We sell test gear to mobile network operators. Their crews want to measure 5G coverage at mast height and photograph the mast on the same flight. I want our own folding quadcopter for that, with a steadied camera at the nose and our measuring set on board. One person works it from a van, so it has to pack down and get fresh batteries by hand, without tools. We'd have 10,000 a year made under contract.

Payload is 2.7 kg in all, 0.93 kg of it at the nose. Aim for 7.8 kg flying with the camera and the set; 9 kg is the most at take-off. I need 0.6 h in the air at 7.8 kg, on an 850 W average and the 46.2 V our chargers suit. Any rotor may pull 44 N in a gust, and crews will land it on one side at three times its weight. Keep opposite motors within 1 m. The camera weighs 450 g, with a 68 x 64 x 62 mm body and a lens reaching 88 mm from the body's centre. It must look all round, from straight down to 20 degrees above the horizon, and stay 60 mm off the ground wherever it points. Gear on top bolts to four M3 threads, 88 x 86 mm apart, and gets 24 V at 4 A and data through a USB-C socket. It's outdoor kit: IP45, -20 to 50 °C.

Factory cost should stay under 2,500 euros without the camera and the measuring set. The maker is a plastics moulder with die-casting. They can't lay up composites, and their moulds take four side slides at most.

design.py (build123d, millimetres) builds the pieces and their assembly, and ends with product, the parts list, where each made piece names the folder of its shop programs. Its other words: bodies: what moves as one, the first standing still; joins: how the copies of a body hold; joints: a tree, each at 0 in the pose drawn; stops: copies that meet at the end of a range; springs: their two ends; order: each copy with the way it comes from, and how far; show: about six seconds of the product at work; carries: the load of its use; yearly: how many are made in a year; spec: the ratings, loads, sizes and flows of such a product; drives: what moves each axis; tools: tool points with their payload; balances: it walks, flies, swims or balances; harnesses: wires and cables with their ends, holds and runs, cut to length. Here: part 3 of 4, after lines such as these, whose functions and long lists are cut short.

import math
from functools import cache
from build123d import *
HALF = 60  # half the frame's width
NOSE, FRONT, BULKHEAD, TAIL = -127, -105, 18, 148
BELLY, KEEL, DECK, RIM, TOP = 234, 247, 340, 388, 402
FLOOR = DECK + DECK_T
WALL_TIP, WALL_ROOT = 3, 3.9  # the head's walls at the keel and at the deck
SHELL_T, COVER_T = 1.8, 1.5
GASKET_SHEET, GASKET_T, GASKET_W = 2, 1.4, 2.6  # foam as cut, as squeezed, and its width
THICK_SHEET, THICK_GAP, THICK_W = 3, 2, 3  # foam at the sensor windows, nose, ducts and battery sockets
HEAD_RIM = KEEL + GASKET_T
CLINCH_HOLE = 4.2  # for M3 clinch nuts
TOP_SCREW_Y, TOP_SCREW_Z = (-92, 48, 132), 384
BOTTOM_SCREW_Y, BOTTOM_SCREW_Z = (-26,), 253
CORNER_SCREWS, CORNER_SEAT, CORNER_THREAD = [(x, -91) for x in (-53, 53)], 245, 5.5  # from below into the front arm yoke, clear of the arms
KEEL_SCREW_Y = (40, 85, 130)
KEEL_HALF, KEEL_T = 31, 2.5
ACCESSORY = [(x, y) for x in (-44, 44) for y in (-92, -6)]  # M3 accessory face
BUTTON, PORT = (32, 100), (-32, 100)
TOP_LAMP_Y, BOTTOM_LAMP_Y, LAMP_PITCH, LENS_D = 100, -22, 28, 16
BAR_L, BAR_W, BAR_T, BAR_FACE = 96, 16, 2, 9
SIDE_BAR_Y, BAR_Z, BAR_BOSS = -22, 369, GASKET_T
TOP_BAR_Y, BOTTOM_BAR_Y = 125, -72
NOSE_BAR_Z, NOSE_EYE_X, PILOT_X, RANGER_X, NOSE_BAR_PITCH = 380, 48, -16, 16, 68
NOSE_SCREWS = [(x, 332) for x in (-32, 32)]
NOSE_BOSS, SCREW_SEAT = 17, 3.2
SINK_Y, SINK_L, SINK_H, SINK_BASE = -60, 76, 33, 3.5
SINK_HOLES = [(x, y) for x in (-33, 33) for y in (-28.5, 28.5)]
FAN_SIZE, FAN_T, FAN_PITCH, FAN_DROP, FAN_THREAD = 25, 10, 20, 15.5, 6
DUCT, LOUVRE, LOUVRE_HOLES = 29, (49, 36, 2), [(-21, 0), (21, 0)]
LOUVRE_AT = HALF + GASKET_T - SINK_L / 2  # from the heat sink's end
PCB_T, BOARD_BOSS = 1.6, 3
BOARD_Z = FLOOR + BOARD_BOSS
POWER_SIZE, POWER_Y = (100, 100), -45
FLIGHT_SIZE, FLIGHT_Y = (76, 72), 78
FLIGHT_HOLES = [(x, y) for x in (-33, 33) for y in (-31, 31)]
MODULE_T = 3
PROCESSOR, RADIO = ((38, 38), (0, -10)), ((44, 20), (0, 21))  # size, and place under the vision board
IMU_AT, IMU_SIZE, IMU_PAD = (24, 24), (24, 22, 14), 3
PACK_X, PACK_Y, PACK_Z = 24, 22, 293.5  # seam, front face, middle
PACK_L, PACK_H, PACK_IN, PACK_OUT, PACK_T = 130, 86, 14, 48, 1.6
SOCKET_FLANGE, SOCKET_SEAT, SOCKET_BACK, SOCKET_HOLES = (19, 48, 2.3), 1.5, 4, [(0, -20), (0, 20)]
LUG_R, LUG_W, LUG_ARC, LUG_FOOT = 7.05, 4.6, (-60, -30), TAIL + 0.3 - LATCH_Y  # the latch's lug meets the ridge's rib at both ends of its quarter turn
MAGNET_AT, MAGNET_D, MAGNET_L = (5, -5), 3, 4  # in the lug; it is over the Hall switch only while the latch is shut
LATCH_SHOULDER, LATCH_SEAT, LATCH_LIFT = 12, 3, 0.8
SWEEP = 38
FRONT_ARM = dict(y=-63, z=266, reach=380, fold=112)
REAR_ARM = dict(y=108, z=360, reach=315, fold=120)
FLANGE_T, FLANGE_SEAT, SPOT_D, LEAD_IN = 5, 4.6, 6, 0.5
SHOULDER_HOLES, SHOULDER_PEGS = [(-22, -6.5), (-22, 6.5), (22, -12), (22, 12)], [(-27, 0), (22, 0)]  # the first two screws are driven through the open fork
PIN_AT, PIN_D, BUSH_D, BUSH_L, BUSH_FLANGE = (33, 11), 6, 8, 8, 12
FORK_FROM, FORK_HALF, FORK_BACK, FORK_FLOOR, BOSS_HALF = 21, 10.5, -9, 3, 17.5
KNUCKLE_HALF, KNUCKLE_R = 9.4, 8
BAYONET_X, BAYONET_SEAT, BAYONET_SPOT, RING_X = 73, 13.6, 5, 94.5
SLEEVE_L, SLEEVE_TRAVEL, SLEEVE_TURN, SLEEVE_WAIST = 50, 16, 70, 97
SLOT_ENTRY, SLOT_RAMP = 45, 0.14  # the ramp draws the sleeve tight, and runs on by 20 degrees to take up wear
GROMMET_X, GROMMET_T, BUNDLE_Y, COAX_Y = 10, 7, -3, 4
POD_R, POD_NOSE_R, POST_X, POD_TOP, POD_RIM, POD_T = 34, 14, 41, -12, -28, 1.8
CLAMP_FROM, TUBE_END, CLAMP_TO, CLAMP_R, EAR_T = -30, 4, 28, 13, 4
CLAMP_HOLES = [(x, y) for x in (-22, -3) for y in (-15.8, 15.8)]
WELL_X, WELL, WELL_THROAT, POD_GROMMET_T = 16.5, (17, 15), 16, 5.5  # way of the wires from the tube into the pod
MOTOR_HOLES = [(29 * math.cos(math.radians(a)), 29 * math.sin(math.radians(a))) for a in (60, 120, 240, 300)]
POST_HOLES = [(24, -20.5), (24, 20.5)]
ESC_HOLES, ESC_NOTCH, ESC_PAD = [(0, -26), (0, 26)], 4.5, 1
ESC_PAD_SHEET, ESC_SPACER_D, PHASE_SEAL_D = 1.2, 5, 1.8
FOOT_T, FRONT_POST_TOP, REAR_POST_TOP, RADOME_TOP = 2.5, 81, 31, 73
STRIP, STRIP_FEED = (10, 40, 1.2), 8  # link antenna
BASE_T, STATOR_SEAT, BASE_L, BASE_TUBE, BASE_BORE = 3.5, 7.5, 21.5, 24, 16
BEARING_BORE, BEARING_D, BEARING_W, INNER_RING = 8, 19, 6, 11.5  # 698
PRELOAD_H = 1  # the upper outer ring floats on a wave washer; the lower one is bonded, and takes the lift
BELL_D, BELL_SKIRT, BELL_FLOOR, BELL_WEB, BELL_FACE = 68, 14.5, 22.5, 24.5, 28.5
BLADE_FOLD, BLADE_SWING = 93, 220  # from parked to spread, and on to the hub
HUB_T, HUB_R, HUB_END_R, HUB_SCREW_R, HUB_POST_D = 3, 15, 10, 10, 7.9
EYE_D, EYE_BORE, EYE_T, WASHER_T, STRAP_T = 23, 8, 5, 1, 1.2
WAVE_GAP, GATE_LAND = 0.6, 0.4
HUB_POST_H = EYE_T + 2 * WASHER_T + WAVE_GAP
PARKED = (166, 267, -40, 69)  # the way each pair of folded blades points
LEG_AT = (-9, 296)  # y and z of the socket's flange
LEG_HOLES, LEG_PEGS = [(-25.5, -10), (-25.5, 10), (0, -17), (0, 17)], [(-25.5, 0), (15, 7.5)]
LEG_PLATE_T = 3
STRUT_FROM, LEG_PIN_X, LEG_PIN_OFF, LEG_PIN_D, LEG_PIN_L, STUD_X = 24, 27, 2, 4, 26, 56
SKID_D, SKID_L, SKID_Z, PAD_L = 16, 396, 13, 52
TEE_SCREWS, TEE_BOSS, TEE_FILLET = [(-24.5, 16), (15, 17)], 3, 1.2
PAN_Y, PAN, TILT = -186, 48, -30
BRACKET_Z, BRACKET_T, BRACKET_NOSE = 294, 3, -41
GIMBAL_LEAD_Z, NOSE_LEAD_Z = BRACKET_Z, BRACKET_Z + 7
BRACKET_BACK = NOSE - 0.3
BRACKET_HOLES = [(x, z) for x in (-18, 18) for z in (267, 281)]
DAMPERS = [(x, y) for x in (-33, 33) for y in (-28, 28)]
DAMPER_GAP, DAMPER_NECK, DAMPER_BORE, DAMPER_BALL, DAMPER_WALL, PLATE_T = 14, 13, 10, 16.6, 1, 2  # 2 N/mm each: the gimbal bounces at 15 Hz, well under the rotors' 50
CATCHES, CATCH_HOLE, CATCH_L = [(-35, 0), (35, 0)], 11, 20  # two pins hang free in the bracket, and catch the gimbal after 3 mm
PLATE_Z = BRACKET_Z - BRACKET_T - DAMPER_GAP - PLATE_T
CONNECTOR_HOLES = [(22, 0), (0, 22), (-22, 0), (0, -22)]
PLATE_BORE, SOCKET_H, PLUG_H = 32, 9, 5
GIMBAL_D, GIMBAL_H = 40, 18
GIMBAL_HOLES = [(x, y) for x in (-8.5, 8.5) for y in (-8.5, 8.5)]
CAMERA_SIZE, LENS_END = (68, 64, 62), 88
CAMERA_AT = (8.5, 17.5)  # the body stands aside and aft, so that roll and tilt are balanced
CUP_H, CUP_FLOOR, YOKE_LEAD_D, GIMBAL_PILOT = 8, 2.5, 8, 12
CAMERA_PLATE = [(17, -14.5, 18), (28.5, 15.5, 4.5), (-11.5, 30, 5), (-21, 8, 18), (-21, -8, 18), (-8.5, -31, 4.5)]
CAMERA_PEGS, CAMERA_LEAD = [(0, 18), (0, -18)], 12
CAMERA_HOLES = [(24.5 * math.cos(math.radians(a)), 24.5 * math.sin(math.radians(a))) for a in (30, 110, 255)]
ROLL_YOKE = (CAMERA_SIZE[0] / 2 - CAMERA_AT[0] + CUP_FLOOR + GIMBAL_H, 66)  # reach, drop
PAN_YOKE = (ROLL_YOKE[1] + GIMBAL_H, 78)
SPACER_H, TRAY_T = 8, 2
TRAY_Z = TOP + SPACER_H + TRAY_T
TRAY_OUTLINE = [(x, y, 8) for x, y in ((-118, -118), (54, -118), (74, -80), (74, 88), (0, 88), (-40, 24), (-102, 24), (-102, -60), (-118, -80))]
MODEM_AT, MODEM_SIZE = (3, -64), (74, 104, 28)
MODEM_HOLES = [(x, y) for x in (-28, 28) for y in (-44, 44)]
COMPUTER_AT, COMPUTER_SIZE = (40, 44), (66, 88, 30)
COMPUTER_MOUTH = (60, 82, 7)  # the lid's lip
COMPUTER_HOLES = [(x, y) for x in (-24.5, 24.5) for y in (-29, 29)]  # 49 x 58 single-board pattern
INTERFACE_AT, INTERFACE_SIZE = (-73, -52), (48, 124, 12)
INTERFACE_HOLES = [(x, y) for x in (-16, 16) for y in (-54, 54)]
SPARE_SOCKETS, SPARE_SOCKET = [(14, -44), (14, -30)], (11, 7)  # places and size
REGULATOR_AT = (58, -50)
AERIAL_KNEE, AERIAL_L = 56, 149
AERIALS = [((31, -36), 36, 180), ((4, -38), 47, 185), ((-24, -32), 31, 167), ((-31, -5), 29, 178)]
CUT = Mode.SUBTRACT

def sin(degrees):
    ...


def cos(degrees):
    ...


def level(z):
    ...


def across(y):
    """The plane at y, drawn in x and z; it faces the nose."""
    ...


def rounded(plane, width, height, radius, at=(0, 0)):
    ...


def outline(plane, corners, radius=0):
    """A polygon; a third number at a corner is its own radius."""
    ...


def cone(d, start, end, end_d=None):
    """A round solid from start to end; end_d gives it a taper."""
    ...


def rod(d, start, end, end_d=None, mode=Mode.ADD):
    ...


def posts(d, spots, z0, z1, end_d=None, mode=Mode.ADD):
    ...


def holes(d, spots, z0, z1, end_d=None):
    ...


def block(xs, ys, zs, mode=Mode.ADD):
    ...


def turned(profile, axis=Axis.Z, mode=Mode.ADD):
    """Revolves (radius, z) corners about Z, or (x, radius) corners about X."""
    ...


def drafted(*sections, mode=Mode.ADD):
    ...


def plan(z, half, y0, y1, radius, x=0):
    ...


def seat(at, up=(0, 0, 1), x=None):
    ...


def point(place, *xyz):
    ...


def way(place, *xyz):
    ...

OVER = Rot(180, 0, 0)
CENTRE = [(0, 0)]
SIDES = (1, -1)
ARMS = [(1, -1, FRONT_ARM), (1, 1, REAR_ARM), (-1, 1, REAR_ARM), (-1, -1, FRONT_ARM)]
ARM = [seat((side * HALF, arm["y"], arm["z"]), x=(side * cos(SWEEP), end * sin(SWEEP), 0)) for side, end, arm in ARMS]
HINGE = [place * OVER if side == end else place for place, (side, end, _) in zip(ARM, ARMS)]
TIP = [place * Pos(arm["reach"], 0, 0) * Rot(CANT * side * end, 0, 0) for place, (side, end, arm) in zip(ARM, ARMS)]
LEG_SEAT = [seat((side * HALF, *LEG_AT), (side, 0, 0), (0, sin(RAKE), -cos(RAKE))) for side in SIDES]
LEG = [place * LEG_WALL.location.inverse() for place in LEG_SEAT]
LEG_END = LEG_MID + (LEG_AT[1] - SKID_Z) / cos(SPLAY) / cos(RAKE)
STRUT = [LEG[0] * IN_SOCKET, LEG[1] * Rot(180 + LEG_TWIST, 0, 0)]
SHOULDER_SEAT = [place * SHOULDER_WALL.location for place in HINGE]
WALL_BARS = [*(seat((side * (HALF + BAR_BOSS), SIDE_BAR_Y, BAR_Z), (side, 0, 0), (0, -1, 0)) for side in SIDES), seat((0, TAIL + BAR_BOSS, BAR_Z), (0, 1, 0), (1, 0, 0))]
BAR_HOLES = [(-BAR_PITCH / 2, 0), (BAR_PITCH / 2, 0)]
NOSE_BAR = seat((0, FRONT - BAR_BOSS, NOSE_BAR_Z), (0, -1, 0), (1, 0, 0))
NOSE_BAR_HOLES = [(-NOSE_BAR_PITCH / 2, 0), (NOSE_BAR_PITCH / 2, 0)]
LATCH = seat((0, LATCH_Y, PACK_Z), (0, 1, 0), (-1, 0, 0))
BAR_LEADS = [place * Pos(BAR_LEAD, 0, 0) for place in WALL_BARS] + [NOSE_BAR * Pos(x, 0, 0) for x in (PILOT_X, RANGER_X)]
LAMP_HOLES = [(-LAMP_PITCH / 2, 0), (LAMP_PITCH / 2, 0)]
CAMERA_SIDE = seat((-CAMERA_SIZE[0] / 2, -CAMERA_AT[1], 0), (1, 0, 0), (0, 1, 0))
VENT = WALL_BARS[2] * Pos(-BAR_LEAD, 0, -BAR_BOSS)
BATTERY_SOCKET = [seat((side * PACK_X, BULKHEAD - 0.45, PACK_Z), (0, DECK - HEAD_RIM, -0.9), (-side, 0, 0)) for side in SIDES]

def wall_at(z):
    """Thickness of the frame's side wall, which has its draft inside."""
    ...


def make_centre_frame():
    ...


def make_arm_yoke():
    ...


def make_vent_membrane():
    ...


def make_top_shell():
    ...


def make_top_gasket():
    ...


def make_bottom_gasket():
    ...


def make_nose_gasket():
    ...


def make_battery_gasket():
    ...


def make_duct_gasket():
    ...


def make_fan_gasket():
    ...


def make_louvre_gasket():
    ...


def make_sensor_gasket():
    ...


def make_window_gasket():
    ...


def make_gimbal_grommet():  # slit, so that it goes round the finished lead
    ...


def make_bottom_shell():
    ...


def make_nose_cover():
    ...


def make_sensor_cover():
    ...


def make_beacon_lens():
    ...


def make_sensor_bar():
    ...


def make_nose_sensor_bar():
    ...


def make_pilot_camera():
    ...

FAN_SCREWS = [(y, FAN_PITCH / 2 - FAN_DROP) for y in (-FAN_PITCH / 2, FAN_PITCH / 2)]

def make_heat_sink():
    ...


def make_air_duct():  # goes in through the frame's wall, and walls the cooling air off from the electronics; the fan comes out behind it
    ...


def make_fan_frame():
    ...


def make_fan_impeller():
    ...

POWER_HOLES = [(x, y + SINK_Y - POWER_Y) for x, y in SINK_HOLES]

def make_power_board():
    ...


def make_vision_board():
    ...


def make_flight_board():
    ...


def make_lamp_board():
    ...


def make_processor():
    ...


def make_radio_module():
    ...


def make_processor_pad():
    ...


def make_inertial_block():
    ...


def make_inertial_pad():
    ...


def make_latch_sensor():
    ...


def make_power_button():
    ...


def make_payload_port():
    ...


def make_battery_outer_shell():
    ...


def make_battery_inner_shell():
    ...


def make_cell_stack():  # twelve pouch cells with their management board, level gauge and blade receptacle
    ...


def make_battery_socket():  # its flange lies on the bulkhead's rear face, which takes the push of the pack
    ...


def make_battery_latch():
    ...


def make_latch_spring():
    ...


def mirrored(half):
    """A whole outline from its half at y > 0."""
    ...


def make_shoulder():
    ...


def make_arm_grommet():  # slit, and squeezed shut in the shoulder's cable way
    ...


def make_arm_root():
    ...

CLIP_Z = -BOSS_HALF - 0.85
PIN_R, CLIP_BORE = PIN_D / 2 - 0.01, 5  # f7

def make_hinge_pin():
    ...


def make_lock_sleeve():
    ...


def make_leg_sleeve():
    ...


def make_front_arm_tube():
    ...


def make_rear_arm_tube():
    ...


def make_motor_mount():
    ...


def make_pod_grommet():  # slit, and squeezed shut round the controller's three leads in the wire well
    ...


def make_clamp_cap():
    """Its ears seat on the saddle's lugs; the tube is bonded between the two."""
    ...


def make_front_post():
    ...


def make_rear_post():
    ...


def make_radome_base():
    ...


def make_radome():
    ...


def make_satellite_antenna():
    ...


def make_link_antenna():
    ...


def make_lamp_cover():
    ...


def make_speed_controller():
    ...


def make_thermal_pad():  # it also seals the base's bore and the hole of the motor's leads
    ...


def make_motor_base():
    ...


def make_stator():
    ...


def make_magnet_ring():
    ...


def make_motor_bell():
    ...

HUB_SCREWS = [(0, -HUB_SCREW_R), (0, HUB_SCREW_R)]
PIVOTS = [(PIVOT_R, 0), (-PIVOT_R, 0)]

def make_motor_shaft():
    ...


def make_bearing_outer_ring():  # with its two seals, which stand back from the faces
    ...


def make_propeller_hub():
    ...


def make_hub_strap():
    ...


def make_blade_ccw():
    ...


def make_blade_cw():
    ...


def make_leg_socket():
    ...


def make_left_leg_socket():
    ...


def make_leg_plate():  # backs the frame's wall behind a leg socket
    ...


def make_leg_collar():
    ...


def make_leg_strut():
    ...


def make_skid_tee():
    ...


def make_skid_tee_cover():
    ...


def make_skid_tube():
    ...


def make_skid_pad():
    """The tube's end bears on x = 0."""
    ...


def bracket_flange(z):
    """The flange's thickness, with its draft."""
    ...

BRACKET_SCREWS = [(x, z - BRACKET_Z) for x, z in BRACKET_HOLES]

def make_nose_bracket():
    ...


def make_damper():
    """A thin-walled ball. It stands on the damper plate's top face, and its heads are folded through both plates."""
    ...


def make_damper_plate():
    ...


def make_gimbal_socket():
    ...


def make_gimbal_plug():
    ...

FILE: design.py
def motor_pilot(face, out):
    """The hollow spigot that centres a gimbal motor's face."""
    r, bore = GIMBAL_PILOT / 2 - 0.02, YOKE_LEAD_D / 2
    turned([(bore, face), (r, face), (r, face + 1.5 * out), (r - LEAD_IN, face + 2 * out), (bore, face + 2 * out)])


def make_gimbal_stator():
    r = GIMBAL_D / 2
    with BuildPart() as stator:
        turned([(0, 0), (r, 0), (r, 5), (16.5, 5), (16.5, 13), (5.05, 13), (5.05, 3), (0, 3)])
        motor_pilot(0, -1)
        holes(2.5, GIMBAL_HOLES, 0, 4.2)
    return stator.part


def make_gimbal_rotor():
    r = GIMBAL_D / 2
    with BuildPart() as rotor:
        turned([(0, 3.05), (5, 3.05), (5, 13.4), (16.9, 13.4), (16.9, 5.4), (r, 5.4), (r, GIMBAL_H - 0.6), (r - 0.6, GIMBAL_H), (0, GIMBAL_H)])
        motor_pilot(GIMBAL_H, 1)
        holes(2.5, GIMBAL_HOLES, GIMBAL_H - 4.2, GIMBAL_H)
    return rotor.part


def yoke_inside(reach, drop):
    """Corners (y, z) of the arm's inner face."""
    return [(0, -CUP_H), (reach + 0.3, -CUP_H, 12), (reach + 1.6, -drop)]


@cache
def yoke_hollow(reach):
    with BuildPart() as hollow:
        posts(GIMBAL_D - 3.6, CENTRE, -CUP_H, -CUP_FLOOR, GIMBAL_D - 4.4)
        drafted(plan(-CUP_H - 4, 9.8, 0, reach - 11, 4), plan(-CUP_FLOOR - 0.5, 9.2, 0, reach - 14, 3.4))  # wire channel
    return hollow.part


@cache
def yoke_casting(reach, drop):
    """One cup lies under a rotor at the origin; the other carries the next stator at y = reach, z = -drop."""
    r = GIMBAL_D / 2
    with BuildPart() as yoke:
        extrude(outline(Plane.YZ, [*yoke_inside(reach, drop), (reach + 7, -drop), (reach + 5.6, -0.5, 19), (0, -0.5)]), r, both=True)
        extrude(outline(Plane.XZ, [(-12, 0), (12, 0), (17, -drop), (-17, -drop)]), 2 * reach, both=True, mode=Mode.INTERSECT)
        posts(GIMBAL_D, CENTRE, 0, -CUP_H, GIMBAL_D + 0.5)
        rod(GIMBAL_D, (0, reach, -drop), (0, reach + CUP_H, -drop))
        add(yoke_hollow(reach), mode=CUT)
        rod(GIMBAL_D - 3.6, (0, reach + CUP_H, -drop), (0, reach + CUP_FLOOR, -drop), GIMBAL_D - 4.4, CUT)
    return yoke.part


def yoke(reach, drop):
    with BuildPart() as part:
        add(yoke_casting(reach, drop))
        holes(2.8, GIMBAL_HOLES, -CUP_FLOOR, 0)
        holes(GIMBAL_PILOT, CENTRE, -CUP_FLOOR, 0)
        rod(GIMBAL_PILOT, (0, reach, -drop), (0, reach + CUP_FLOOR, -drop), mode=CUT)
        for x, z in GIMBAL_HOLES:
            rod(2.8, (x, reach, z - drop), (x, reach + CUP_FLOOR, z - drop), mode=CUT)
    return part.part


@cache
def make_pan_yoke():
    return yoke(*PAN_YOKE)


@cache
def make_roll_yoke():
    return yoke(*ROLL_YOKE)


def make_yoke_cap():
    r = GIMBAL_D / 2
    with BuildPart() as cap:
        turned([(0, 0), (r - 3.3, 0), (r - 3.2, -1.2), (r - 2, -1.2), (r - 1.9, 0), (r, 0), (r, 0.7), (r - 1.5, COVER_T), (11, COVER_T), (10.5, COVER_T - 0.3), (0, COVER_T - 0.3)])
    return cap.part


def make_camera():
    """It looks along -Y. Its side has a pad with two dowels and three tapped holes for the camera plate, about the tilt axis."""
    width, depth, height = CAMERA_SIZE
    with BuildPart() as camera:
        extrude(rounded(Plane.YZ, depth, height, 11), width / 2, both=True)
        chamfer(camera.edges().group_by(Axis.X)[0] + camera.edges().group_by(Axis.X)[-1], 2.5)
        barrel = [(0, -depth / 2), (28, -depth / 2), (28, -38), (25.5, -40), (25.5, -52), (26.5, -53), (26.5, -68), (25.5, -69), (25.5, -74), (27.5, -77), (27.5, -LENS_END),
                  (25.5, -LENS_END), (20, 9 - LENS_END), (10, 6.5 - LENS_END, 30), (0, 6.5 - LENS_END)]
        revolve(outline(Plane.XY, barrel), Axis.Y)
        for z in range(-15, 16, 6):  # cooling grooves in the back
            block((-22, 22), (depth / 2 - 1.2, depth / 2), (z - 1, z + 1), CUT)
        extrude(rounded(Plane.YZ.offset(width / 2), 26, 34, 4), 0.6)  # door of the card slot
        for d, spots, deep, mode in ((GIMBAL_D, CENTRE, 16, Mode.ADD), (2.95, CAMERA_PEGS, -2, Mode.ADD), (29, CENTRE, 3, CUT), (9, CENTRE, CAMERA_LEAD, CUT), (2.5, CAMERA_HOLES, 4.5, CUT)):
            add([cone(d, point(CAMERA_SIDE, x, y, 0), point(CAMERA_SIDE, x, y, deep)) for x, y in spots], mode=mode)
    return camera.part


def make_camera_plate():
    with BuildPart() as plate:
        extrude(outline(Plane.XY, CAMERA_PLATE), CUP_FLOOR, dir=(0, 0, 1))
        holes(GIMBAL_PILOT, CENTRE, 0, CUP_FLOOR)
        holes(3, CAMERA_PEGS, 0, CUP_FLOOR)
        holes(2.8, GIMBAL_HOLES + CAMERA_HOLES, 0, CUP_FLOOR)
    return plate.part


def on_tray(at, spots):
    return [(at[0] + x, at[1] + y) for x, y in spots]


UNIT_HOLES = on_tray(MODEM_AT, MODEM_HOLES) + on_tray(COMPUTER_AT, COMPUTER_HOLES) + on_tray(INTERFACE_AT, INTERFACE_HOLES)
UNIT_FOOT = 1.5


def make_payload_tray():
    with BuildPart() as tray:
        extrude(outline(Plane.XY, TRAY_OUTLINE), TRAY_T, dir=(0, 0, 1))
        holes(3.4, ACCESSORY, 0, TRAY_T)
        holes(2.8, UNIT_HOLES, 0, TRAY_T)
        for window in TRAY_WINDOWS:
            extrude(outline(Plane.XY, window), TRAY_T, dir=(0, 0, 1), mode=CUT)
    return tray.part


TRAY_WINDOWS = [[(x0, y0, 5), (x1, y0, 5), (x1, y1, 5), (x0, y1, 5)] for x0, x1, y0, y1 in ((-90, -58, -96, -8), (-28, 34, -102, -26), (12, 66, 21, 67))]


def unit_case(size, spots, radius):
    """A closed case on four tapped feet."""
    with BuildPart() as case:
        extrude(rounded(level(UNIT_FOOT), *size[:2], radius), size[2] - UNIT_FOOT)
        chamfer(case.edges().group_by(Axis.Z)[-1], 1.2)
        posts(7, spots, 0, UNIT_FOOT)
        holes(2.5, spots, 0, 5)
    return case.part


def make_modem():
    top = MODEM_SIZE[2]
    with BuildPart() as modem:
        add(unit_case(MODEM_SIZE, MODEM_HOLES, 3))
        for x in range(-18, 31, 6):  # cooling fins
            block((x - 1.5, x + 1.5), (-26, 46), (top - 3, top), CUT)
        for end in SIDES:  # end plates with their screws
            face = Plane((0, end * MODEM_SIZE[1] / 2, (top + UNIT_FOOT) / 2), x_dir=(1, 0, 0), z_dir=(0, end, 0))
            extrude(rounded(face, MODEM_SIZE[0] - 8, top - UNIT_FOOT - 4, 2), -0.6, mode=CUT)
            add([cone(4.2, face.from_local_coords((x, y, -0.6)), face.from_local_coords((x, y, 0)), 3.4) for x in (-29, 29) for y in (-7.5, 7.5)])
        posts(6.35, [spot for spot, _, _ in AERIALS], top, top + 8)  # SMA jacks, 1/4-36
        with BuildSketch(level(top)), Locations(*[spot for spot, _, _ in AERIALS]):
            RegularPolygon(4, 6, major_radius=False)
        extrude(amount=2)
    return modem.part


def make_aerial_base():
    with BuildPart() as base:
        turned([(3.175, 0), (5.5, 0), (6.2, 1), (6.2, 14), (5.4, 15), (6, 17), (6, AERIAL_KNEE + 3, 2), (0, AERIAL_KNEE + 3), (0, 6.5), (3.175, 6.5)])
        block((-7, 7), (-2.05, 2.05), (AERIAL_KNEE - 7, AERIAL_KNEE + 4), CUT)
        rod(3, (0, -5, AERIAL_KNEE), (0, 5, AERIAL_KNEE))
    return base.part


def make_aerial_paddle():
    with BuildPart() as paddle:
        rod(10, (0, -2, 0), (0, 2, 0))
        block((-4, 4), (-2, 2), (0, 8))
        drafted(*(rounded(level(z), w, t, 0.45 * t) for z, w, t in ((8, 12, 11), (30, 18, 8), (AERIAL_L - 4, 16, 6), (AERIAL_L, 11, 4))))
        rod(3.1, (0, -3, 0), (0, 3, 0), mode=CUT)
    return paddle.part


def make_computer():
    with BuildPart() as computer:
        add(unit_case(COMPUTER_SIZE, COMPUTER_HOLES, 9))
        extrude(rounded(level(COMPUTER_SIZE[2]), *COMPUTER_MOUTH), -2, mode=CUT)
        for y in (-22, -4):  # USB sockets
            block((COMPUTER_SIZE[0] / 2 - 2, COMPUTER_SIZE[0]), (y - 6.5, y + 6.5), (9, 23), CUT)
    return computer.part


def make_computer_lid():
    with BuildPart() as lid:
        drafted(*(rounded(level(z), COMPUTER_SIZE[0] - less, COMPUTER_SIZE[1] - less, 8) for z, less in ((0, 3), (3, 4), (5, 10))))
        extrude(rounded(Plane.XY, *COMPUTER_MOUTH), -2)
    return lid.part


def make_position_receiver():
    with BuildPart() as receiver:
        extrude(rounded(Plane.XY, 30, 24, 4), 20)
        extrude(rounded(level(20), 48, 40, 5, (0, 8)), 14)
        fillet(receiver.edges().group_by(Axis.Z)[-1], 3)
    return receiver.part


def make_interface_module():
    top = INTERFACE_SIZE[2]
    with BuildPart() as module:
        add(unit_case(INTERFACE_SIZE, INTERFACE_HOLES, 6))
        for spot in SPARE_SOCKETS:
            extrude(rounded(level(top), *SPARE_SOCKET, 1, spot), -5, mode=CUT)
        holes(3, [(x, y) for x in (-12, -4, 4) for y in (14, 24)], top - 1.5, top)
        holes(5, INTERFACE_HOLES, top - 2, top)  # sunk screws of its lid
        posts(4, INTERFACE_HOLES, top - 2, top - 0.8, 3)
    return module.part


def make_socket_cap():  # squeezed shut in the mouth of a spare socket
    width, height = SPARE_SOCKET
    with BuildPart() as cap:
        drafted(*(rounded(level(z), width + more, height + more, 1) for z, more in ((-4, -0.2), (0, 0.4))))
        drafted(*(rounded(level(z), width + more, height + more, 1.5) for z, more in ((0, 3), (1.5, 2.8))))
    return cap.part


def make_regulator():
    with BuildPart() as regulator:
        extrude(rounded(Plane.XZ, 22, 16, 5, (0, 8)), 24, both=True)
        chamfer(regulator.edges().group_by(Axis.Y)[0] + regulator.edges().group_by(Axis.Y)[-1], 1.5)
    return regulator.part


def make_serial_adapter():
    with BuildPart() as adapter:
        extrude(rounded(Plane.XY, 16, 22, 1), 3)
        block((-5, 5), (2, 11), (3, 8))
    return adapter.part


@cache
def cap_screw(d, length):  # ISO 4762
    head = {2.5: 4.5, 3: 5.5}[d]
    with BuildPart() as screw:
        turned([(0, -length), (0.38 * d, -length), (d / 2, 0.12 * d - length), (d / 2, 0), (head / 2, 0), (head / 2, 0.9 * d), (0.45 * head, d), (0, d)])
        with BuildSketch(level(d)):
            RegularPolygon((d - 0.5) / 2, 6, major_radius=False)
        extrude(amount=-0.55 * d, mode=CUT)
    return screw.part


@cache
def button_screw(d, length):  # ISO 7380
    head, top = 0.95 * d, 0.55 * d
    with BuildPart() as screw:
        turned([(0, -length), (0.38 * d, -length), (d / 2, 0.12 * d - length), (d / 2, 0), (head, 0), (head, 0.15 * top), (0.8 * head, 0.67 * top), (0.46 * head, top), (0, top)])
        with BuildSketch(level(top)):
            RegularPolygon((d + 1) / 4, 6, major_radius=False)
        extrude(amount=-d / 3, mode=CUT)
    return screw.part


@cache
def tapping_screw(d, length):
    with BuildPart() as screw:
        turned([(0, -length), (0.1 * d, -length), (d / 2, 0.8 * d - length), (d / 2, 0), (0.95 * d, 0), (0.95 * d, 0.48 * d), (0.63 * d, 0.83 * d), (0, 0.83 * d)])
        with BuildSketch(level(0.83 * d)):
            Rectangle(d, 0.22 * d)
            Rectangle(0.22 * d, d)
        extrude(amount=-0.45 * d, mode=CUT)
    return screw.part


def make_latch_screw():  # shoulder screw 5 x 12, M4
    top = LATCH_SHOULDER + 4
    with BuildPart() as screw:
        turned([(0, -8), (1.6, -8), (2, -7.6), (2, -2), (1.5, -2), (1.5, 0), (2.5, 0), (2.5, LATCH_SHOULDER), (4.5, LATCH_SHOULDER), (4.5, top - 0.4), (4.1, top), (0, top)])
        with BuildSketch(level(top)):
            RegularPolygon(1.25, 6, major_radius=False)
        extrude(amount=-2, mode=CUT)
    return screw.part


@cache
def ring(bore, outside, height):
    with BuildPart() as part:
        posts(outside, CENTRE, 0, height)
        if bore:
            holes(bore, CENTRE, 0, height)
    return part.part


def make_hinge_bush():
    bore, r, end = PIN_D / 2, BUSH_D / 2, 1 - BUSH_L
    with BuildPart() as bush:
        turned([(bore, end), (r - 0.3, end), (r, end + 0.5), (r, 0), (BUSH_FLANGE / 2, 0), (BUSH_FLANGE / 2, 1), (bore + 0.3, 1), (bore, 0.7)])
    return bush.part


def make_bearing_wave_washer():
    sheet = 0.25
    wave = (PRELOAD_H - sheet) / 2
    rims = [Edge.make_spline([(d / 2 * cos(a), d / 2 * sin(a), wave + wave * cos(3 * a)) for a in range(0, 360, 10)], periodic=True) for d in (15.3, 18.6)]
    with BuildPart() as washer:
        extrude(Face.make_surface_from_curves(*rims), sheet, dir=(0, 0, 1))
    return washer.part


def make_clinch_nut():  # M3
    with BuildPart() as nut:
        turned([(1.5, -0.9), (CLINCH_HOLE / 2, -0.9), (CLINCH_HOLE / 2, 0), (3.15, 0), (3.15, 1.5), (1.5, 1.5)])
    return nut.part


def make_pin_clip():  # DIN 6799 5
    with BuildPart() as clip:
        add(ring(CLIP_BORE, 11, 0.7))
        extrude(outline(Plane.XY, mirrored([(6, 3), (1.5, 2.05), (0, 2.05)])), 1, both=True, mode=CUT)
    return clip.part


def o_ring(bore, cord):
    with BuildPart() as part:
        Torus((bore + cord) / 2, cord / 2)
    return part.part


def spread(places, spots, z=0, turn=Location()):
    return [place * Pos(x, y, z) * turn for place in places for x, y in spots]


HOME = [Location()]
MOTOR = [tip * Pos(0, 0, POD_RIM) * OVER for tip in TIP]
ROTOR = [motor * Rot(0, 0, math.degrees(math.atan2(end * sin(SWEEP), side * cos(SWEEP))) - parked - 90) for motor, parked, (side, end, _) in zip(MOTOR, PARKED, ARMS)]
HUB = [rotor * Pos(0, 0, BELL_FACE) for rotor in ROTOR]
BLADES = [[hub * Pos(x, 0, HUB_T + WASHER_T + EYE_T / 2) * OVER * Rot(0, 0, angle) for (x, _), angle in zip(PIVOTS, (-BLADE_FOLD, 180 + BLADE_FOLD))] for hub in HUB]
LOCK = ARM + STRUT
SLEEVE = [lock * Rot(SLEEVE_TURN - SLOT_ENTRY, 0, 0) for lock in LOCK]
KNUCKLE_FACES = [hinge * Pos(*PIN_AT, 0) * turn * Pos(0, 0, KNUCKLE_HALF) for hinge in HINGE for turn in (Location(), OVER)]
ARM_YOKE = [Pos(0, FRONT_ARM["y"], FRONT_ARM["z"]), Pos(0, REAR_ARM["y"], REAR_ARM["z"]) * OVER]
WALL_DRAFT = math.degrees(math.atan2(WALL_ROOT - WALL_TIP, DECK - KEEL))
LEG_BACK = [Pos(side * (HALF - wall_at(LEG_AT[1])), *LEG_AT) * Rot(0, -side * WALL_DRAFT, 0) * Rot(*place.orientation) * OVER for place, side in zip(LEG_SEAT, SIDES)]
POD_GROMMET_Z = POD_TOP - POD_T + POD_GROMMET_T / 2 - 0.5
SKID = [seat(point(leg, LEG_END, 0, 0), Vector(0, 1, 0).cross(Vector(way(leg, -1, 0, 0))), (0, 1, 0)) for leg in LEG]
PACK = [seat((side * PACK_X, PACK_Y + PACK_L / 2, PACK_Z), (side, 0, 0), (0, 1, 0)) for side in SIDES]
LATCH_SENSOR = seat((-1.1, TAIL - 4.05, PACK_Z - 7), (0, KEEL - DECK, 0.9), (1, 0, 0))
BRACKET_SEATS = [seat((x, BRACKET_BACK, z), (0, -1, 0)) for x, z in BRACKET_HOLES]
GIMBAL_GROMMETS = [seat((0, y, z), (0, 1, 0), (1, 0, 0)) for y, z in ((FRONT + wall_at(GIMBAL_LEAD_Z) / 2, GIMBAL_LEAD_Z), (NOSE + SHELL_T / 2, NOSE_LEAD_Z))]
SHELL_BARS = [Pos(0, TOP_BAR_Y, TOP - BAR_FACE), Pos(0, BOTTOM_BAR_Y, BELLY + BAR_FACE) * OVER]
LAMP = [Pos(0, TOP_LAMP_Y, TOP), Pos(0, BOTTOM_LAMP_Y, BELLY) * OVER]
LAMP_BOARD = [lamp * Pos(0, 0, BAR_T - BAR_FACE - PCB_T) for lamp in LAMP]
SINK = Pos(0, SINK_Y, DECK)
FAN = seat((-SINK_L / 2, SINK_Y, DECK - FAN_DROP), (-1, 0, 0), (0, 0, -1))
DUCTS = [seat((side * SINK_L / 2, SINK_Y, DECK - FAN_DROP), (side, 0, 0), (0, side, 0)) for side in (-1, 1)]
POWER = Pos(0, POWER_Y, DECK - SINK_H) * Rot(0, 180, 0)

VISION, FLIGHT = Pos(0, SINK_Y, BOARD_Z), Pos(0, FLIGHT_Y, BOARD_Z)
ESC = [tip * Pos(0, 0, POD_RIM + ESC_PAD) for tip in TIP]
POST_TOP = [FRONT_POST_TOP if arm is FRONT_ARM else REAR_POST_TOP for _, _, arm in ARMS]
STRIPS = [tip * seat((POST_X + STRIP[2] / 2, 0, top - COVER_T - STRIP[1] / 2), (-1, 0, 0), (0, -1, 0)) for tip, top in zip(TIP, POST_TOP)]
RADOME = [tip * Pos(POST_X, 0, REAR_POST_TOP) for tip in TIP[1:3]]

PLATE = Pos(0, PAN_Y, PLATE_Z)
PLUG = PLATE * Pos(0, 0, -SOCKET_H - PLUG_H)
PAN_ARM = PLUG * Pos(0, 0, -GIMBAL_H) * Rot(0, 0, PAN)
CROSS = PAN_ARM * Pos(0, 0, -PAN_YOKE[1])  # where the three axes meet
ROLL_ARM = CROSS * seat((0, ROLL_YOKE[1], 0), (0, 1, 0), (0, 0, -1))
YOKES = [(PAN_ARM, *PAN_YOKE), (ROLL_ARM, *ROLL_YOKE)]
CAMERA = CROSS * Rot(-TILT, 0, 0) * Pos(*CAMERA_AT, 0)
CAMERA_MOUNT = CAMERA * CAMERA_SIDE * Pos(0, 0, -CUP_FLOOR)
GIMBAL_STATOR = [PLUG * OVER, *(arm * seat((0, reach, -drop), (0, -1, 0), (1, 0, 0)) for arm, reach, drop in YOKES)]
GIMBAL_ROTOR = [*(arm * Pos(0, 0, GIMBAL_H) * OVER for arm, _, _ in YOKES), CAMERA_MOUNT * Pos(0, 0, -GIMBAL_H)]
YOKE_CAPS = [cap for arm, reach, drop in YOKES for cap in (arm * Pos(0, 0, -CUP_H) * OVER, arm * seat((0, reach + CUP_H, -drop), (0, 1, 0)))]

MODEM, COMPUTER, INTERFACE, REGULATOR = (Pos(*at, TRAY_Z) for at in (MODEM_AT, COMPUTER_AT, INTERFACE_AT, REGULATOR_AT))
RECEIVER = COMPUTER * Pos(2, 26, COMPUTER_SIZE[2] + 5)
ADAPTER = Pos(-108, -104, TRAY_Z)
AERIAL = [MODEM * Pos(*spot, MODEM_SIZE[2] + 2) * Rot(0, 0, heading) for spot, _, heading in AERIALS]
PADDLE = [base * Pos(0, 0, AERIAL_KNEE) * Rot(0, lean, 0) for base, (_, lean, _) in zip(AERIAL, AERIALS)]


def copies(piece, places):
    return [place * piece for place in places]


if __name__ == "__main__":
    assembly = Compound(children=[
        *copies(make_centre_frame(), HOME),  # Centre frame
        *copies(make_arm_yoke(), ARM_YOKE),  # Arm yoke
        *copies(make_vent_membrane(), [VENT]),  # Vent membrane
        *copies(make_top_shell(), HOME),  # Top shell
        *copies(make_top_gasket(), [Pos(0, 0, RIM)]),  # Top gasket
        *copies(make_bottom_gasket(), [Pos(0, 0, HEAD_RIM - GASKET_SHEET)]),  # Bottom gasket
        *copies(make_sensor_gasket(), spread(BAR_LEADS, CENTRE, -BAR_BOSS)),  # Sensor gasket
        *copies(make_window_gasket(), spread(SHELL_BARS, CENTRE, BAR_FACE - SHELL_T - THICK_SHEET)),  # Window gasket
        *copies(make_nose_gasket(), [across(FRONT).location]),  # Nose gasket
        *copies(make_gimbal_grommet(), GIMBAL_GROMMETS),  # Gimbal grommet
        *copies(make_bottom_shell(), HOME),  # Bottom shell
        *copies(make_nose_cover(), HOME),  # Nose cover
        *copies(make_sensor_cover(), WALL_BARS),  # Sensor cover
        *copies(make_sensor_bar(), WALL_BARS + SHELL_BARS),  # Sensor bar
        *copies(make_nose_sensor_bar(), [NOSE_BAR]),  # Nose sensor bar
        *copies(make_pilot_camera(), [NOSE_BAR * Pos(PILOT_X, 0, BAR_T)]),  # Pilot camera
        *copies(make_beacon_lens(), LAMP),  # Beacon lens
        *copies(make_lamp_board(), LAMP_BOARD),  # Lamp board
        *copies(make_power_button(), [Pos(*BUTTON, TOP)]),  # Power button
        *copies(make_payload_port(), [Pos(*PORT, TOP)]),  # Payload port
        *copies(make_heat_sink(), [SINK]),  # Heat sink
        *copies(make_fan_frame(), [FAN]),  # Fan frame
        *copies(make_fan_impeller(), [FAN]),  # Fan impeller
        *copies(make_air_duct(), DUCTS),  # Air duct
        *copies(make_fan_gasket(), DUCTS[:1]),  # Fan gasket
        *copies(make_duct_gasket(), DUCTS[1:]),  # Duct gasket
        *copies(make_louvre_gasket(), spread(DUCTS, CENTRE, LOUVRE_AT - GASKET_SHEET)),  # Louvre gasket
        *copies(make_power_board(), [POWER]),  # Power board
        *copies(make_vision_board(), [VISION]),  # Vision board
        *copies(make_processor(), [VISION * Pos(*PROCESSOR[1], -MODULE_T)]),  # Processor
        *copies(make_radio_module(), [VISION * Pos(*RADIO[1], -MODULE_T)]),  # Radio module
        *copies(make_processor_pad(), [SINK]),  # Processor pad
        *copies(make_flight_board(), [FLIGHT]),  # Flight board
        *copies(make_inertial_pad(), [Pos(*IMU_AT, FLOOR)]),  # Inertial pad
        *copies(make_inertial_block(), [Pos(*IMU_AT, FLOOR + IMU_PAD)]),  # Inertial block
        *copies(make_battery_socket(), BATTERY_SOCKET),  # Battery socket
        *copies(make_battery_gasket(), spread(BATTERY_SOCKET, CENTRE, SOCKET_FLANGE[2])),  # Battery gasket
        *copies(make_battery_outer_shell(), PACK),  # Battery outer shell
        *copies(make_battery_inner_shell(), [pack * OVER for pack in PACK]),  # Battery inner shell
        *copies(make_cell_stack(), PACK),  # Cell stack
        *copies(make_battery_latch(), [LATCH]),  # Battery latch
        *copies(make_latch_screw(), [LATCH]),  # Latch screw
        *copies(make_latch_spring(), [LATCH * Pos(0, 0, LATCH_SEAT)]),  # Latch spring
        *copies(ring(4, 5, -6), [LATCH]),  # Latch insert
        *copies(ring(0, MAGNET_D, MAGNET_L), [LATCH * Pos(*MAGNET_AT, LUG_FOOT)]),  # Latch magnet
        *copies(make_latch_sensor(), [LATCH_SENSOR]),  # Latch sensor
        *copies(make_shoulder(), HINGE),  # Shoulder
        *copies(make_arm_grommet(), [hinge * seat((GROMMET_X, 0, 0), (1, 0, 0), (0, 1, 0)) for hinge in HINGE]),  # Arm grommet
        *copies(make_arm_root(), HINGE),  # Arm root
        *copies(make_hinge_bush(), KNUCKLE_FACES),  # Hinge bush
        *copies(o_ring(BUSH_FLANGE, 1.5), spread(KNUCKLE_FACES, CENTRE, (FORK_HALF - KNUCKLE_HALF) / 2)),  # Hinge ring
        *copies(make_hinge_pin(), [Pos(*point(hinge, *PIN_AT, 0)) for hinge in HINGE]),  # Hinge pin
        *copies(make_pin_clip(), [Pos(*point(hinge, *PIN_AT, 0)) * Pos(0, 0, CLIP_Z + 0.05) for hinge in HINGE]),  # Pin clip
        *copies(make_lock_sleeve(), SLEEVE[:4]),  # Lock sleeve
        *copies(o_ring(26, 1.5), [lock * seat((RING_X, 0, 0), (1, 0, 0)) for lock in LOCK]),  # Sleeve ring
        *copies(cap_screw(2.5, 4), spread(LOCK, [(BAYONET_X, 0)], -BAYONET_SEAT, OVER)),  # Bayonet screw
        *copies(make_front_arm_tube(), HINGE[::3]),  # Front arm tube
        *copies(make_rear_arm_tube(), HINGE[1:3]),  # Rear arm tube
        *copies(make_motor_mount(), TIP),  # Motor mount
        *copies(make_pod_grommet(), spread(TIP, CENTRE, POD_GROMMET_Z)),  # Pod grommet
        *copies(make_clamp_cap(), TIP),  # Clamp cap
        *copies(make_front_post(), TIP[::3]),  # Front post
        *copies(make_rear_post(), TIP[1:3]),  # Rear post
        *copies(make_link_antenna(), STRIPS),  # Link antenna
        *copies(make_radome_base(), RADOME),  # Radome base
        *copies(make_satellite_antenna(), spread(RADOME, CENTRE, COVER_T)),  # Satellite antenna
        *copies(make_radome(), RADOME),  # Radome
        *copies(make_lamp_cover(), spread(TIP, CENTRE, POD_RIM)),  # Lamp cover
        *copies(make_speed_controller(), ESC),  # Speed controller
        *copies(make_thermal_pad(), spread(TIP, CENTRE, POD_RIM)),  # Thermal pad
        *copies(ring(2.7, ESC_SPACER_D, ESC_PAD), spread(TIP, ESC_HOLES, POD_RIM)),  # Controller spacer
        *copies(make_motor_base(), MOTOR),  # Motor base
        *copies(make_stator(), MOTOR),  # Stator
        *copies(make_bearing_outer_ring(), [motor * Pos(0, 0, z) for motor in MOTOR for z in (BASE_T, BASE_L - BEARING_W)]),  # Bearing outer ring
        *copies(ring(BEARING_BORE, INNER_RING, BEARING_W), [motor * Pos(0, 0, z) for motor in MOTOR for z in (BASE_T, BASE_L - BEARING_W)]),  # Bearing inner ring
        *copies(make_bearing_wave_washer(), spread(MOTOR, CENTRE, BASE_T + BEARING_W)),  # Bearing wave washer
        *copies(make_motor_shaft(), ROTOR),  # Motor shaft
        *copies(ring(4.3, 12, -1), spread(ROTOR, CENTRE, BASE_T)),  # Shaft washer
        *copies(button_screw(4, 8), spread(ROTOR, CENTRE, BASE_T - 1, OVER)),  # Shaft screw
        *copies(ring(BEARING_BORE + 0.1, 11, BASE_L - BASE_T - 2 * BEARING_W), spread(ROTOR, CENTRE, BASE_T + BEARING_W)),  # Bearing spacer
        *copies(ring(BEARING_BORE + 0.1, 11, BELL_FLOOR - BASE_L), spread(ROTOR, CENTRE, BASE_L)),  # Bell spacer
        *copies(make_magnet_ring(), ROTOR),  # Magnet ring
        *copies(make_motor_bell(), ROTOR),  # Motor bell
        *copies(make_propeller_hub(), HUB),  # Propeller hub
        *copies(ring(8.1, 19, WASHER_T), [hub * Pos(x, y, z) for hub in HUB for z in (HUB_T, HUB_T + WASHER_T + EYE_T) for x, y in PIVOTS]),  # Friction washer
        *copies(ring(8.2, 14, 0.5), spread(HUB, PIVOTS, HUB_T + HUB_POST_H - WAVE_GAP + 0.05)),  # Blade wave washer
        *copies(make_blade_cw(), BLADES[0] + BLADES[2]),  # Propeller blade CW
        *copies(make_blade_ccw(), BLADES[1] + BLADES[3]),  # Propeller blade CCW
        *copies(make_hub_strap(), spread(HUB, CENTRE, HUB_T + HUB_POST_H)),  # Hub strap
        *copies(make_leg_socket(), LEG[:1]),  # Leg socket
        *copies(make_left_leg_socket(), LEG[1:]),  # Left leg socket
        *copies(make_leg_plate(), LEG_BACK),  # Leg plate
        *copies(make_clinch_nut(), spread(LEG_BACK, LEG_HOLES, LEG_PLATE_T) + spread([PLATE], CATCHES, 0, OVER)),  # Clinch nut
        *copies(make_leg_strut(), STRUT),  # Leg strut
        *copies(make_leg_collar(), STRUT),  # Leg collar
        *copies(make_leg_sleeve(), SLEEVE[4:]),  # Leg sleeve
        *copies(ring(0, LEG_PIN_D, LEG_PIN_L), [strut * seat((LEG_PIN_X, -LEG_PIN_L / 2, LEG_PIN_OFF), (0, 1, 0)) for strut in STRUT]),  # Leg pin
        *copies(make_skid_tee(), SKID),  # Skid tee
        *copies(make_skid_tee_cover(), SKID),  # Skid tee cover
        *copies(tapping_screw(2.9, 9.5), spread(SKID, TEE_SCREWS, TEE_BOSS)),  # Tee screw
        *copies(make_skid_tube(), SKID),  # Skid tube
        *copies(make_skid_pad(), [skid * Rot(0, 0, angle) * Pos(SKID_L / 2, 0, 0) for skid in SKID for angle in (0, 180)]),  # Skid pad
        *copies(make_nose_bracket(), [Pos(0, PAN_Y, BRACKET_Z)]),  # Nose bracket
        *copies(make_damper(), spread([PLATE], DAMPERS, PLATE_T)),  # Damper
        *copies(make_damper_plate(), [PLATE]),  # Damper plate
        *copies(ring(3.2, 6, CATCH_L), spread([PLATE], CATCHES, PLATE_T)),  # Catch spacer
        *copies(ring(3.2, 15, 1), spread([PLATE], CATCHES, PLATE_T + CATCH_L)),  # Catch washer
        *copies(button_screw(3, 25), spread([PLATE], CATCHES, PLATE_T + CATCH_L + 1)),  # Catch screw
        *copies(make_gimbal_socket(), [PLATE]),  # Gimbal socket
        *copies(make_gimbal_plug(), [PLUG]),  # Gimbal plug
        *copies(make_gimbal_stator(), GIMBAL_STATOR),  # Gimbal motor stator
        *copies(make_gimbal_rotor(), GIMBAL_ROTOR),  # Gimbal motor rotor
        *copies(make_pan_yoke(), [PAN_ARM]),  # Pan yoke
        *copies(make_roll_yoke(), [ROLL_ARM]),  # Roll yoke
        *copies(make_yoke_cap(), YOKE_CAPS),  # Yoke cap
        *copies(make_camera_plate(), [CAMERA_MOUNT]),  # Camera plate
        *copies(make_camera(), [CAMERA]),  # Camera
        *copies(cap_screw(2.5, 6), spread([CAMERA_MOUNT], CAMERA_HOLES, 0, OVER)),  # Camera screw
        *copies(ring(3, 4, -6), BRACKET_SEATS),  # Bracket insert
        *copies(ring(3, 4, -6), spread(HOME, ACCESSORY, TOP)),  # Accessory insert
        *copies(ring(3.2, 6, SPACER_H), spread(HOME, ACCESSORY, TOP)),  # Tray spacer
        *copies(make_payload_tray(), [Pos(0, 0, TRAY_Z - TRAY_T)]),  # Payload tray
        *copies(make_modem(), [MODEM]),  # Modem
        *copies(make_aerial_base(), AERIAL),  # Aerial base
        *copies(make_aerial_paddle(), PADDLE),  # Aerial paddle
        *copies(make_computer(), [COMPUTER]),  # Computer
        *copies(make_computer_lid(), [COMPUTER * Pos(0, 0, COMPUTER_SIZE[2])]),  # Computer lid
        *copies(make_position_receiver(), [RECEIVER]),  # Position receiver
        *copies(make_interface_module(), [INTERFACE]),  # Interface module
        *copies(make_socket_cap(), spread([INTERFACE], SPARE_SOCKETS, INTERFACE_SIZE[2])),  # Socket cap
        *copies(make_regulator(), [REGULATOR]),  # Regulator
        *copies(make_serial_adapter(), [ADAPTER]),  # Serial adapter
        *copies(cap_screw(3, 14), spread(SHOULDER_SEAT, SHOULDER_HOLES, FLANGE_SEAT) + spread(LEG_SEAT, LEG_HOLES, FLANGE_SEAT)),  # Flange screw
        *copies(cap_screw(3, 10), spread(TIP, CLAMP_HOLES, EAR_T)),  # Clamp screw
        *copies(cap_screw(3, 20), spread(TIP, MOTOR_HOLES, POD_TOP)),  # Motor screw
        *copies(cap_screw(2.5, 6), spread(TIP, POST_HOLES, POD_TOP + FOOT_T)),  # Post screw
        *copies(cap_screw(2.5, 6), spread(ESC, ESC_HOLES, PCB_T)),  # Controller screw
        *copies(button_screw(3, 8), spread(HUB, HUB_SCREWS, HUB_T)),  # Hub screw
        *copies(button_screw(3, 8), spread(HUB, PIVOTS, HUB_T + HUB_POST_H + STRAP_T)),  # Strap screw
        *copies(cap_screw(3, 10), [place * Pos(0, 0, bracket_flange(z + 1.5)) for place, (_, z) in zip(BRACKET_SEATS, BRACKET_SCREWS)]),  # Bracket screw
        *copies(cap_screw(2.5, 6), spread([PLATE], CONNECTOR_HOLES, PLATE_T)),  # Socket screw
        *copies(cap_screw(2.5, 6), spread(GIMBAL_STATOR, GIMBAL_HOLES, -CUP_FLOOR, OVER)),  # Stator screw
        *copies(cap_screw(2.5, 6), spread(GIMBAL_ROTOR, GIMBAL_HOLES, GIMBAL_H + CUP_FLOOR)),  # Yoke screw
        *copies(cap_screw(2.5, 10), spread([VISION], SINK_HOLES, PCB_T)),  # Sink screw
        *copies(cap_screw(2.5, 5), spread([POWER], POWER_HOLES, PCB_T)),  # Power board screw
        *copies(cap_screw(2.5, 14), [SINK * seat((-SINK_L / 2 - FAN_T, y, z), (-1, 0, 0)) for y, z in FAN_SCREWS]),  # Fan screw
        *copies(button_screw(3, 16), spread(HOME, ACCESSORY, TRAY_Z)),  # Tray screw
        *copies(cap_screw(2.5, 6), spread(HOME, UNIT_HOLES, TRAY_Z - TRAY_T, OVER)),  # Unit screw
        *copies(tapping_screw(2.2, 6.5), spread([FLIGHT], FLIGHT_HOLES, PCB_T)),  # Flight board screw
        *copies(tapping_screw(2.2, 6.5), spread(LAMP_BOARD, LAMP_HOLES, 0, OVER)),  # Lamp screw
        *copies(tapping_screw(2.2, 8), spread(BATTERY_SOCKET, SOCKET_HOLES, SOCKET_SEAT)),  # Battery socket screw
        *copies(tapping_screw(2.2, 9.5), spread(DUCTS, LOUVRE_HOLES, LOUVRE_AT + LOUVRE[2])),  # Duct screw
        *copies(tapping_screw(2.2, 6.5), spread(SHELL_BARS, BAR_HOLES, 0, OVER) + spread([NOSE_BAR], NOSE_BAR_HOLES, BAR_T)),  # Bar screw
        *copies(tapping_screw(2.2, 8), [seat((side * HALF, y, TOP_SCREW_Z), (side, 0, 0)) for side in SIDES for y in TOP_SCREW_Y]),  # Top shell screw
        *copies(tapping_screw(2.2, 8), [seat((side * HALF, y, BOTTOM_SCREW_Z), (side, 0, 0)) for side in SIDES for y in BOTTOM_SCREW_Y]),  # Bottom shell screw
        *copies(tapping_screw(2.2, 9.5), spread(WALL_BARS, BAR_HOLES, BAR_T + SCREW_SEAT) + [seat((x, NOSE + SCREW_SEAT, z), (0, -1, 0)) for x, z in NOSE_SCREWS]),  # Cover screw
        *copies(tapping_screw(2.9, 9.5), spread(HOME, [(0, y) for y in KEEL_SCREW_Y], KEEL - KEEL_T, OVER)),  # Keel screw
        *copies(cap_screw(2.5, 8), spread(HOME, CORNER_SCREWS, CORNER_SEAT, OVER)),  # Corner screw
    ])

GREY, BLACK, PAINT, ANODISED = "#45423f plastic", "#202123 plastic", "#2b2c2f paint", "black anodised aluminium"
ZINC_FLAKE = "black zinc flake steel"
MADE = [
    ("PA6-GF30", GREY, ["Centre frame", "Bottom shell"]),
    ("PC-ABS", GREY, ["Top shell", "Nose cover", "Sensor cover"]),
    ("PC-ABS V0", "#38383a plastic", ["Battery outer shell", "Battery inner shell"]),
    ("PC-ABS", BLACK, ["Yoke cap", "Air duct"]),
    ("PA6-GF30", BLACK, ["Battery latch", "Lock sleeve", "Leg sleeve", "Skid tee", "Skid tee cover"]),
    ("PA6-GF30", "#565b64 plastic", ["Propeller blade CW", "Propeller blade CCW"]),
    ("PC", "#2b2c2f plastic", ["Front post", "Rear post", "Radome base", "Radome"]),
    ("PC", "#3a3a3c plastic", ["Lamp cover"]),  # smoked
    ("PC", "clear", ["Beacon lens"]),
    ("silicone", "black rubber", ["Damper", "Arm grommet", "Pod grommet", "Gimbal grommet", "Socket cap"]),
    ("silicone", "grey rubber", ["Thermal pad", "Processor pad"]),  # soft ceramic-filled gap filler, 3 W/m K
    ("foam", "grey foam", ["Inertial pad"]),
    ("foam", "black foam", ["Top gasket", "Bottom gasket", "Nose gasket", "Battery gasket", "Fan gasket", "Duct gasket", "Louvre gasket", "Sensor gasket", "Window gasket"]),  # closed-cell EPDM, adhesive on one side
    ("rubber EPDM", "black rubber", ["Skid pad"]),
    ("aluminium A380", PAINT, ["Arm yoke", "Shoulder", "Arm root", "Motor mount", "Clamp cap", "Leg socket", "Left leg socket", "Leg collar", "Nose bracket", "Pan yoke", "Roll yoke"]),
    ("aluminium 6061-T6", ANODISED, ["Motor base", "Motor bell"]),
    ("aluminium 7075-T6", ANODISED, ["Propeller hub"]),
    ("aluminium 6063-T6", ANODISED, ["Heat sink"]),
    ("aluminium 5052-H32", ANODISED, ["Damper plate", "Camera plate", "Payload tray"]),
    ("aluminium 5052-H32", "aluminium", ["Leg plate"]),
    ("stainless steel 420", "stainless steel", ["Motor shaft", "Hinge pin"]),
    ("stainless steel 304", "stainless steel", ["Hub strap", "Latch spring"]),
    ("FR4", "green plastic", ["Power board", "Vision board", "Flight board", "Speed controller"]),  # lacquered against damp
    ("FR4", "white plastic", ["Lamp board", "Link antenna"]),
]


def unit(name, grams, finish=BLACK, material="plastic", **more):
    return {"bought": name, "grams": grams, "finish": finish, "material": material, **more}


def tapped(spots, z0, z1, place=Location()):
    return [{"male": False, "d": 2.5, "pitch": 0.45, "from": point(place, x, y, z0), "to": point(place, x, y, z1)} for x, y in spots]


def sma(male, spots, z0, z1):
    return [{"male": male, "d": 6.35, "pitch": 0.706, "from": [x, y, z0], "to": [x, y, z1]} for x, y in spots]


def carbon(size, grams):
    return unit(f"roll-wrapped carbon tube {size}, ground and cut to drawing", grams, "#2e3138 plastic", "carbon fibre epoxy")


OUTRUNNER = "frameless brushless outrunner motor kit 6010, 24 slots 28 poles, 130 KV, 52.8 V, 0.78 N m, sensorless"
GIMBAL_MOTOR = "brushless gimbal motor 40 x 18, 12 V, 0.2 N m, with bearings, magnetic encoder, driver and slip ring"
CONNECTOR = "twist-lock gimbal connector 50 mm"
AERIAL_UNIT = "hinged 5G blade antenna 205 mm, SMA"
FAN_UNIT = "axial fan 25 x 25 x 10 with potted brushless motor, 12 V 0.8 W, 4 m3/h"
BOUGHT = {
    "Sensor bar": unit("stereo vision camera pair with infrared range sensor, 80 mm baseline, 5 V 0.8 W", 14),
    "Nose sensor bar": unit("stereo vision camera pair with infrared range sensor, 96 mm baseline, 5 V 0.8 W", 22),
    "Pilot camera": unit("pilot camera module 19 x 19, 5 V 0.8 W", 9),
    "Power button": unit("sealed push button 12 mm, 24 V 0.1 A, with leads", 4),
    "Payload port": unit("sealed USB-C panel socket 16 mm, 24 V 4 A, with leads", 6),
    "Fan frame": unit(FAN_UNIT, 5, material="pbt, glass-filled"),
    "Fan impeller": unit(FAN_UNIT, 3, material="pbt, glass-filled"),
    "Processor": unit("system-on-module 38 x 38, castellated, shielded: quad-core vision processor with 2 GB LPDDR4, 16 GB eMMC and its converters, 5 V 5 W", 9, "stainless steel", "FR4"),
    "Radio module": unit("video and control link module 44 x 20, castellated, shielded: 2.4 and 5.8 GHz transceiver with amplifiers, filters and four matched aerial ports, 5 V 4 W", 6, "stainless steel", "FR4"),
    "Vent membrane": unit("self-adhesive vent 10 mm, oleophobic membrane on a polyester carrier, 1 l/min at 70 mbar", 0.03, "white plastic", "PET"),
    "Inertial block": unit("dual inertial measurement unit with compass, weighted housing, 5 V 0.5 W", 32, "aluminium", "aluminium"),
    "Battery socket": unit("blade battery connector, 2 power and 3 signal poles, 60 V 60 A, with leads", 11, material="PA6-GF30"),
    "Cell stack": unit("lithium polymer battery, 12 pouch cells, 46.2 V, 5.935 Ah, 274 Wh, with protection board, CAN gauge, thermistor and heater", 1270, "aluminium", "lithium polymer cells"),
    "Latch screw": unit("shoulder screw 5 x 12, M4, 12.9, with nylon patch", 4.4, ZINC_FLAKE, "alloy steel 12.9", threads=[{"male": True, "d": 4, "pitch": 0.7, "from": [0, 0, -2], "to": [0, 0, -8]}]),
    "Bearing wave washer": unit("wave spring washer for bearing 626, 18.6 x 15.3 x 0.25, 25 N", 0.17, "steel", "spring steel", flexible=True),  # free height 1.9
    "Shaft washer": unit("large washer ISO7093 M4, 12 x 1", 0.8, "zinc steel", "steel"),
    "Catch washer": unit("penny washer 3.2 x 15 x 1", 1.3, ZINC_FLAKE, "steel"),
    "Catch spacer": unit("aluminium round spacer M3 x 20, plain, outside 6", 1.1, ANODISED, "aluminium"),
    "Blade wave washer": unit("wave spring washer 8.2 x 14 x 0.2, free height 1.5, 30 N at 0.6", 0.16, "stainless steel", "stainless spring steel 301"),
    "Controller spacer": unit("aluminium spacer ring 2.7 x 5 x 1", 0.04, "aluminium", "aluminium"),
    "Latch sensor": unit("Hall switch, potted, 3.3 V, with leads", 1),
    "Hinge bush": unit("flanged composite bush 6 x 8 x 8, flange 12", 1.79, "tin-plated steel", "mild steel strip with sintered bronze and PTFE lining"),
    "Front arm tube": carbon("21.8 x 20 x 319", 29),
    "Rear arm tube": carbon("21.8 x 20 x 254", 23),
    "Leg strut": carbon("21.8 x 20 x 305", 28),
    "Skid tube": carbon("16 x 14 x 396", 29),
    "Satellite antenna": unit("active helical GNSS antenna 28 x 36, 3.3 V, with coaxial lead", 15, "white plastic"),
    "Stator": unit(OUTRUNNER, 124, "copper", "copper on silicon steel"),
    "Magnet ring": unit(OUTRUNNER, 43, "steel", "steel and neodymium"),
    "Bell spacer": unit("bearing spacer ring 8 x 11 x 1", 0.35, "stainless steel", "stainless steel"),
    "Bearing spacer": unit("bearing spacer ring 8 x 11 x 6", 2, "stainless steel", "stainless steel"),
    "Friction washer": unit("nylon washer 8 x 19 x 1", 0.3, "white plastic", "PA6"),
    "Gimbal socket": unit(CONNECTOR, 34, ANODISED, "aluminium", threads=tapped(CONNECTOR_HOLES, 0, -5)),
    "Gimbal plug": unit(CONNECTOR, 18, ANODISED, "aluminium"),
    "Gimbal motor stator": unit(GIMBAL_MOTOR, 42, ANODISED, "aluminium", threads=tapped(GIMBAL_HOLES, 0, 4.2)),
    "Gimbal motor rotor": unit(GIMBAL_MOTOR, 26, ANODISED, "aluminium", threads=tapped(GIMBAL_HOLES, GIMBAL_H, GIMBAL_H - 4.2)),
    "Camera": unit("mapping camera with 35 mm lens and inertial sensor, 12 V 10 W", 450, "#2a2827 paint", "aluminium", threads=tapped(CAMERA_HOLES, 0, 4.5, CAMERA_SIDE)),
    "Tray spacer": unit("aluminium round spacer M3 x 8, plain, outside 6", 0.4, "aluminium", "aluminium"),
    "Modem": unit("5G modem, M.2 card in a finned case, USB, 5 V 8 W", 170, "#b9babd paint", "aluminium",
                  threads=tapped(MODEM_HOLES, 0, 5) + sma(True, [spot for spot, _, _ in AERIALS], MODEM_SIZE[2] + 2, MODEM_SIZE[2] + 8)),
    "Aerial base": unit(AERIAL_UNIT, 9, threads=sma(False, CENTRE, 0, 6.5)),
    "Aerial paddle": unit(AERIAL_UNIT, 13, "#24263a plastic"),
    "Computer": unit("single-board computer in its case, 5 V 12 W", 95, "#c8405c plastic", "ABS", threads=tapped(COMPUTER_HOLES, 0, 5)),
    "Computer lid": unit("single-board computer in its case, 5 V 12 W", 12, "#ece6e8 plastic", "ABS"),
    "Position receiver": unit("GNSS receiver on a stand, 5 V 0.3 W, with lead", 28, "#e8e2e6 plastic", "ABS"),
    "Interface module": unit("payload interface module with fuse, 24 V 4 A", 75, "#d8d7da plastic", "ABS", threads=tapped(INTERFACE_HOLES, 0, 5)),
    "Regulator": unit("step-down regulator 24 V to 5 V 5 A, sleeved, with leads", 26, "#1683d8 plastic", "PVC"),
    "Serial adapter": unit("USB serial adapter, potted, 5 V 0.1 W, with leads", 3),
}
STANDARD = {
    "INSERT M4x6": ["Latch insert"], "INSERT M3x6": ["Accessory insert", "Bracket insert"], "MAGNET 3x4": ["Latch magnet"], "DIN6799 5": ["Pin clip"],
    "ORING 26x1.5": ["Sleeve ring"], "BEARING 698": ["Bearing outer ring", "Bearing inner ring"], "ISO2338 4x26": ["Leg pin"],
    "CLINCH M3": ["Clinch nut"], "ORING 12x1.5": ["Hinge ring"],
    "TAPPING 2.2x6.5": ["Flight board screw", "Lamp screw", "Bar screw"], "TAPPING 2.2x8": ["Top shell screw", "Bottom shell screw", "Battery socket screw"],
    "TAPPING 2.2x9.5": ["Cover screw", "Duct screw"], "TAPPING 2.9x9.5": ["Keel screw", "Tee screw"],
}
# Every machine screw is locked by a dry nylon patch, which leaves the polycarbonate beside it unharmed.
STANDARD |= {f"{size} with nylon patch": names for size, names in {
    "ISO4762 M2.5x4": ["Bayonet screw"], "ISO4762 M2.5x5": ["Power board screw"], "ISO4762 M2.5x8": ["Corner screw"], "ISO4762 M2.5x10": ["Sink screw"], "ISO4762 M2.5x14": ["Fan screw"],
    "ISO4762 M2.5x6": ["Post screw", "Controller screw", "Socket screw", "Stator screw", "Yoke screw", "Camera screw", "Unit screw"],
    "ISO4762 M3x10": ["Clamp screw", "Bracket screw"], "ISO4762 M3x14": ["Flange screw"], "ISO4762 M3x20": ["Motor screw"],
    "ISO7380 M3x8": ["Hub screw", "Strap screw"], "ISO7380 M3x16": ["Tray screw"], "ISO7380 M3x25": ["Catch screw"], "ISO7380 M4x8": ["Shaft screw"]}.items()}
pieces = {name: {"folder": name.lower().replace(" ", "_"), "material": material, "finish": finish} for material, finish, names in MADE for name in names}
pieces |= BOUGHT | {name: {"bought": size} | ({"finish": ZINC_FLAKE} if size.startswith(("ISO", "DIN", "TAPPING")) else {}) for size, names in STANDARD.items() for name in names}
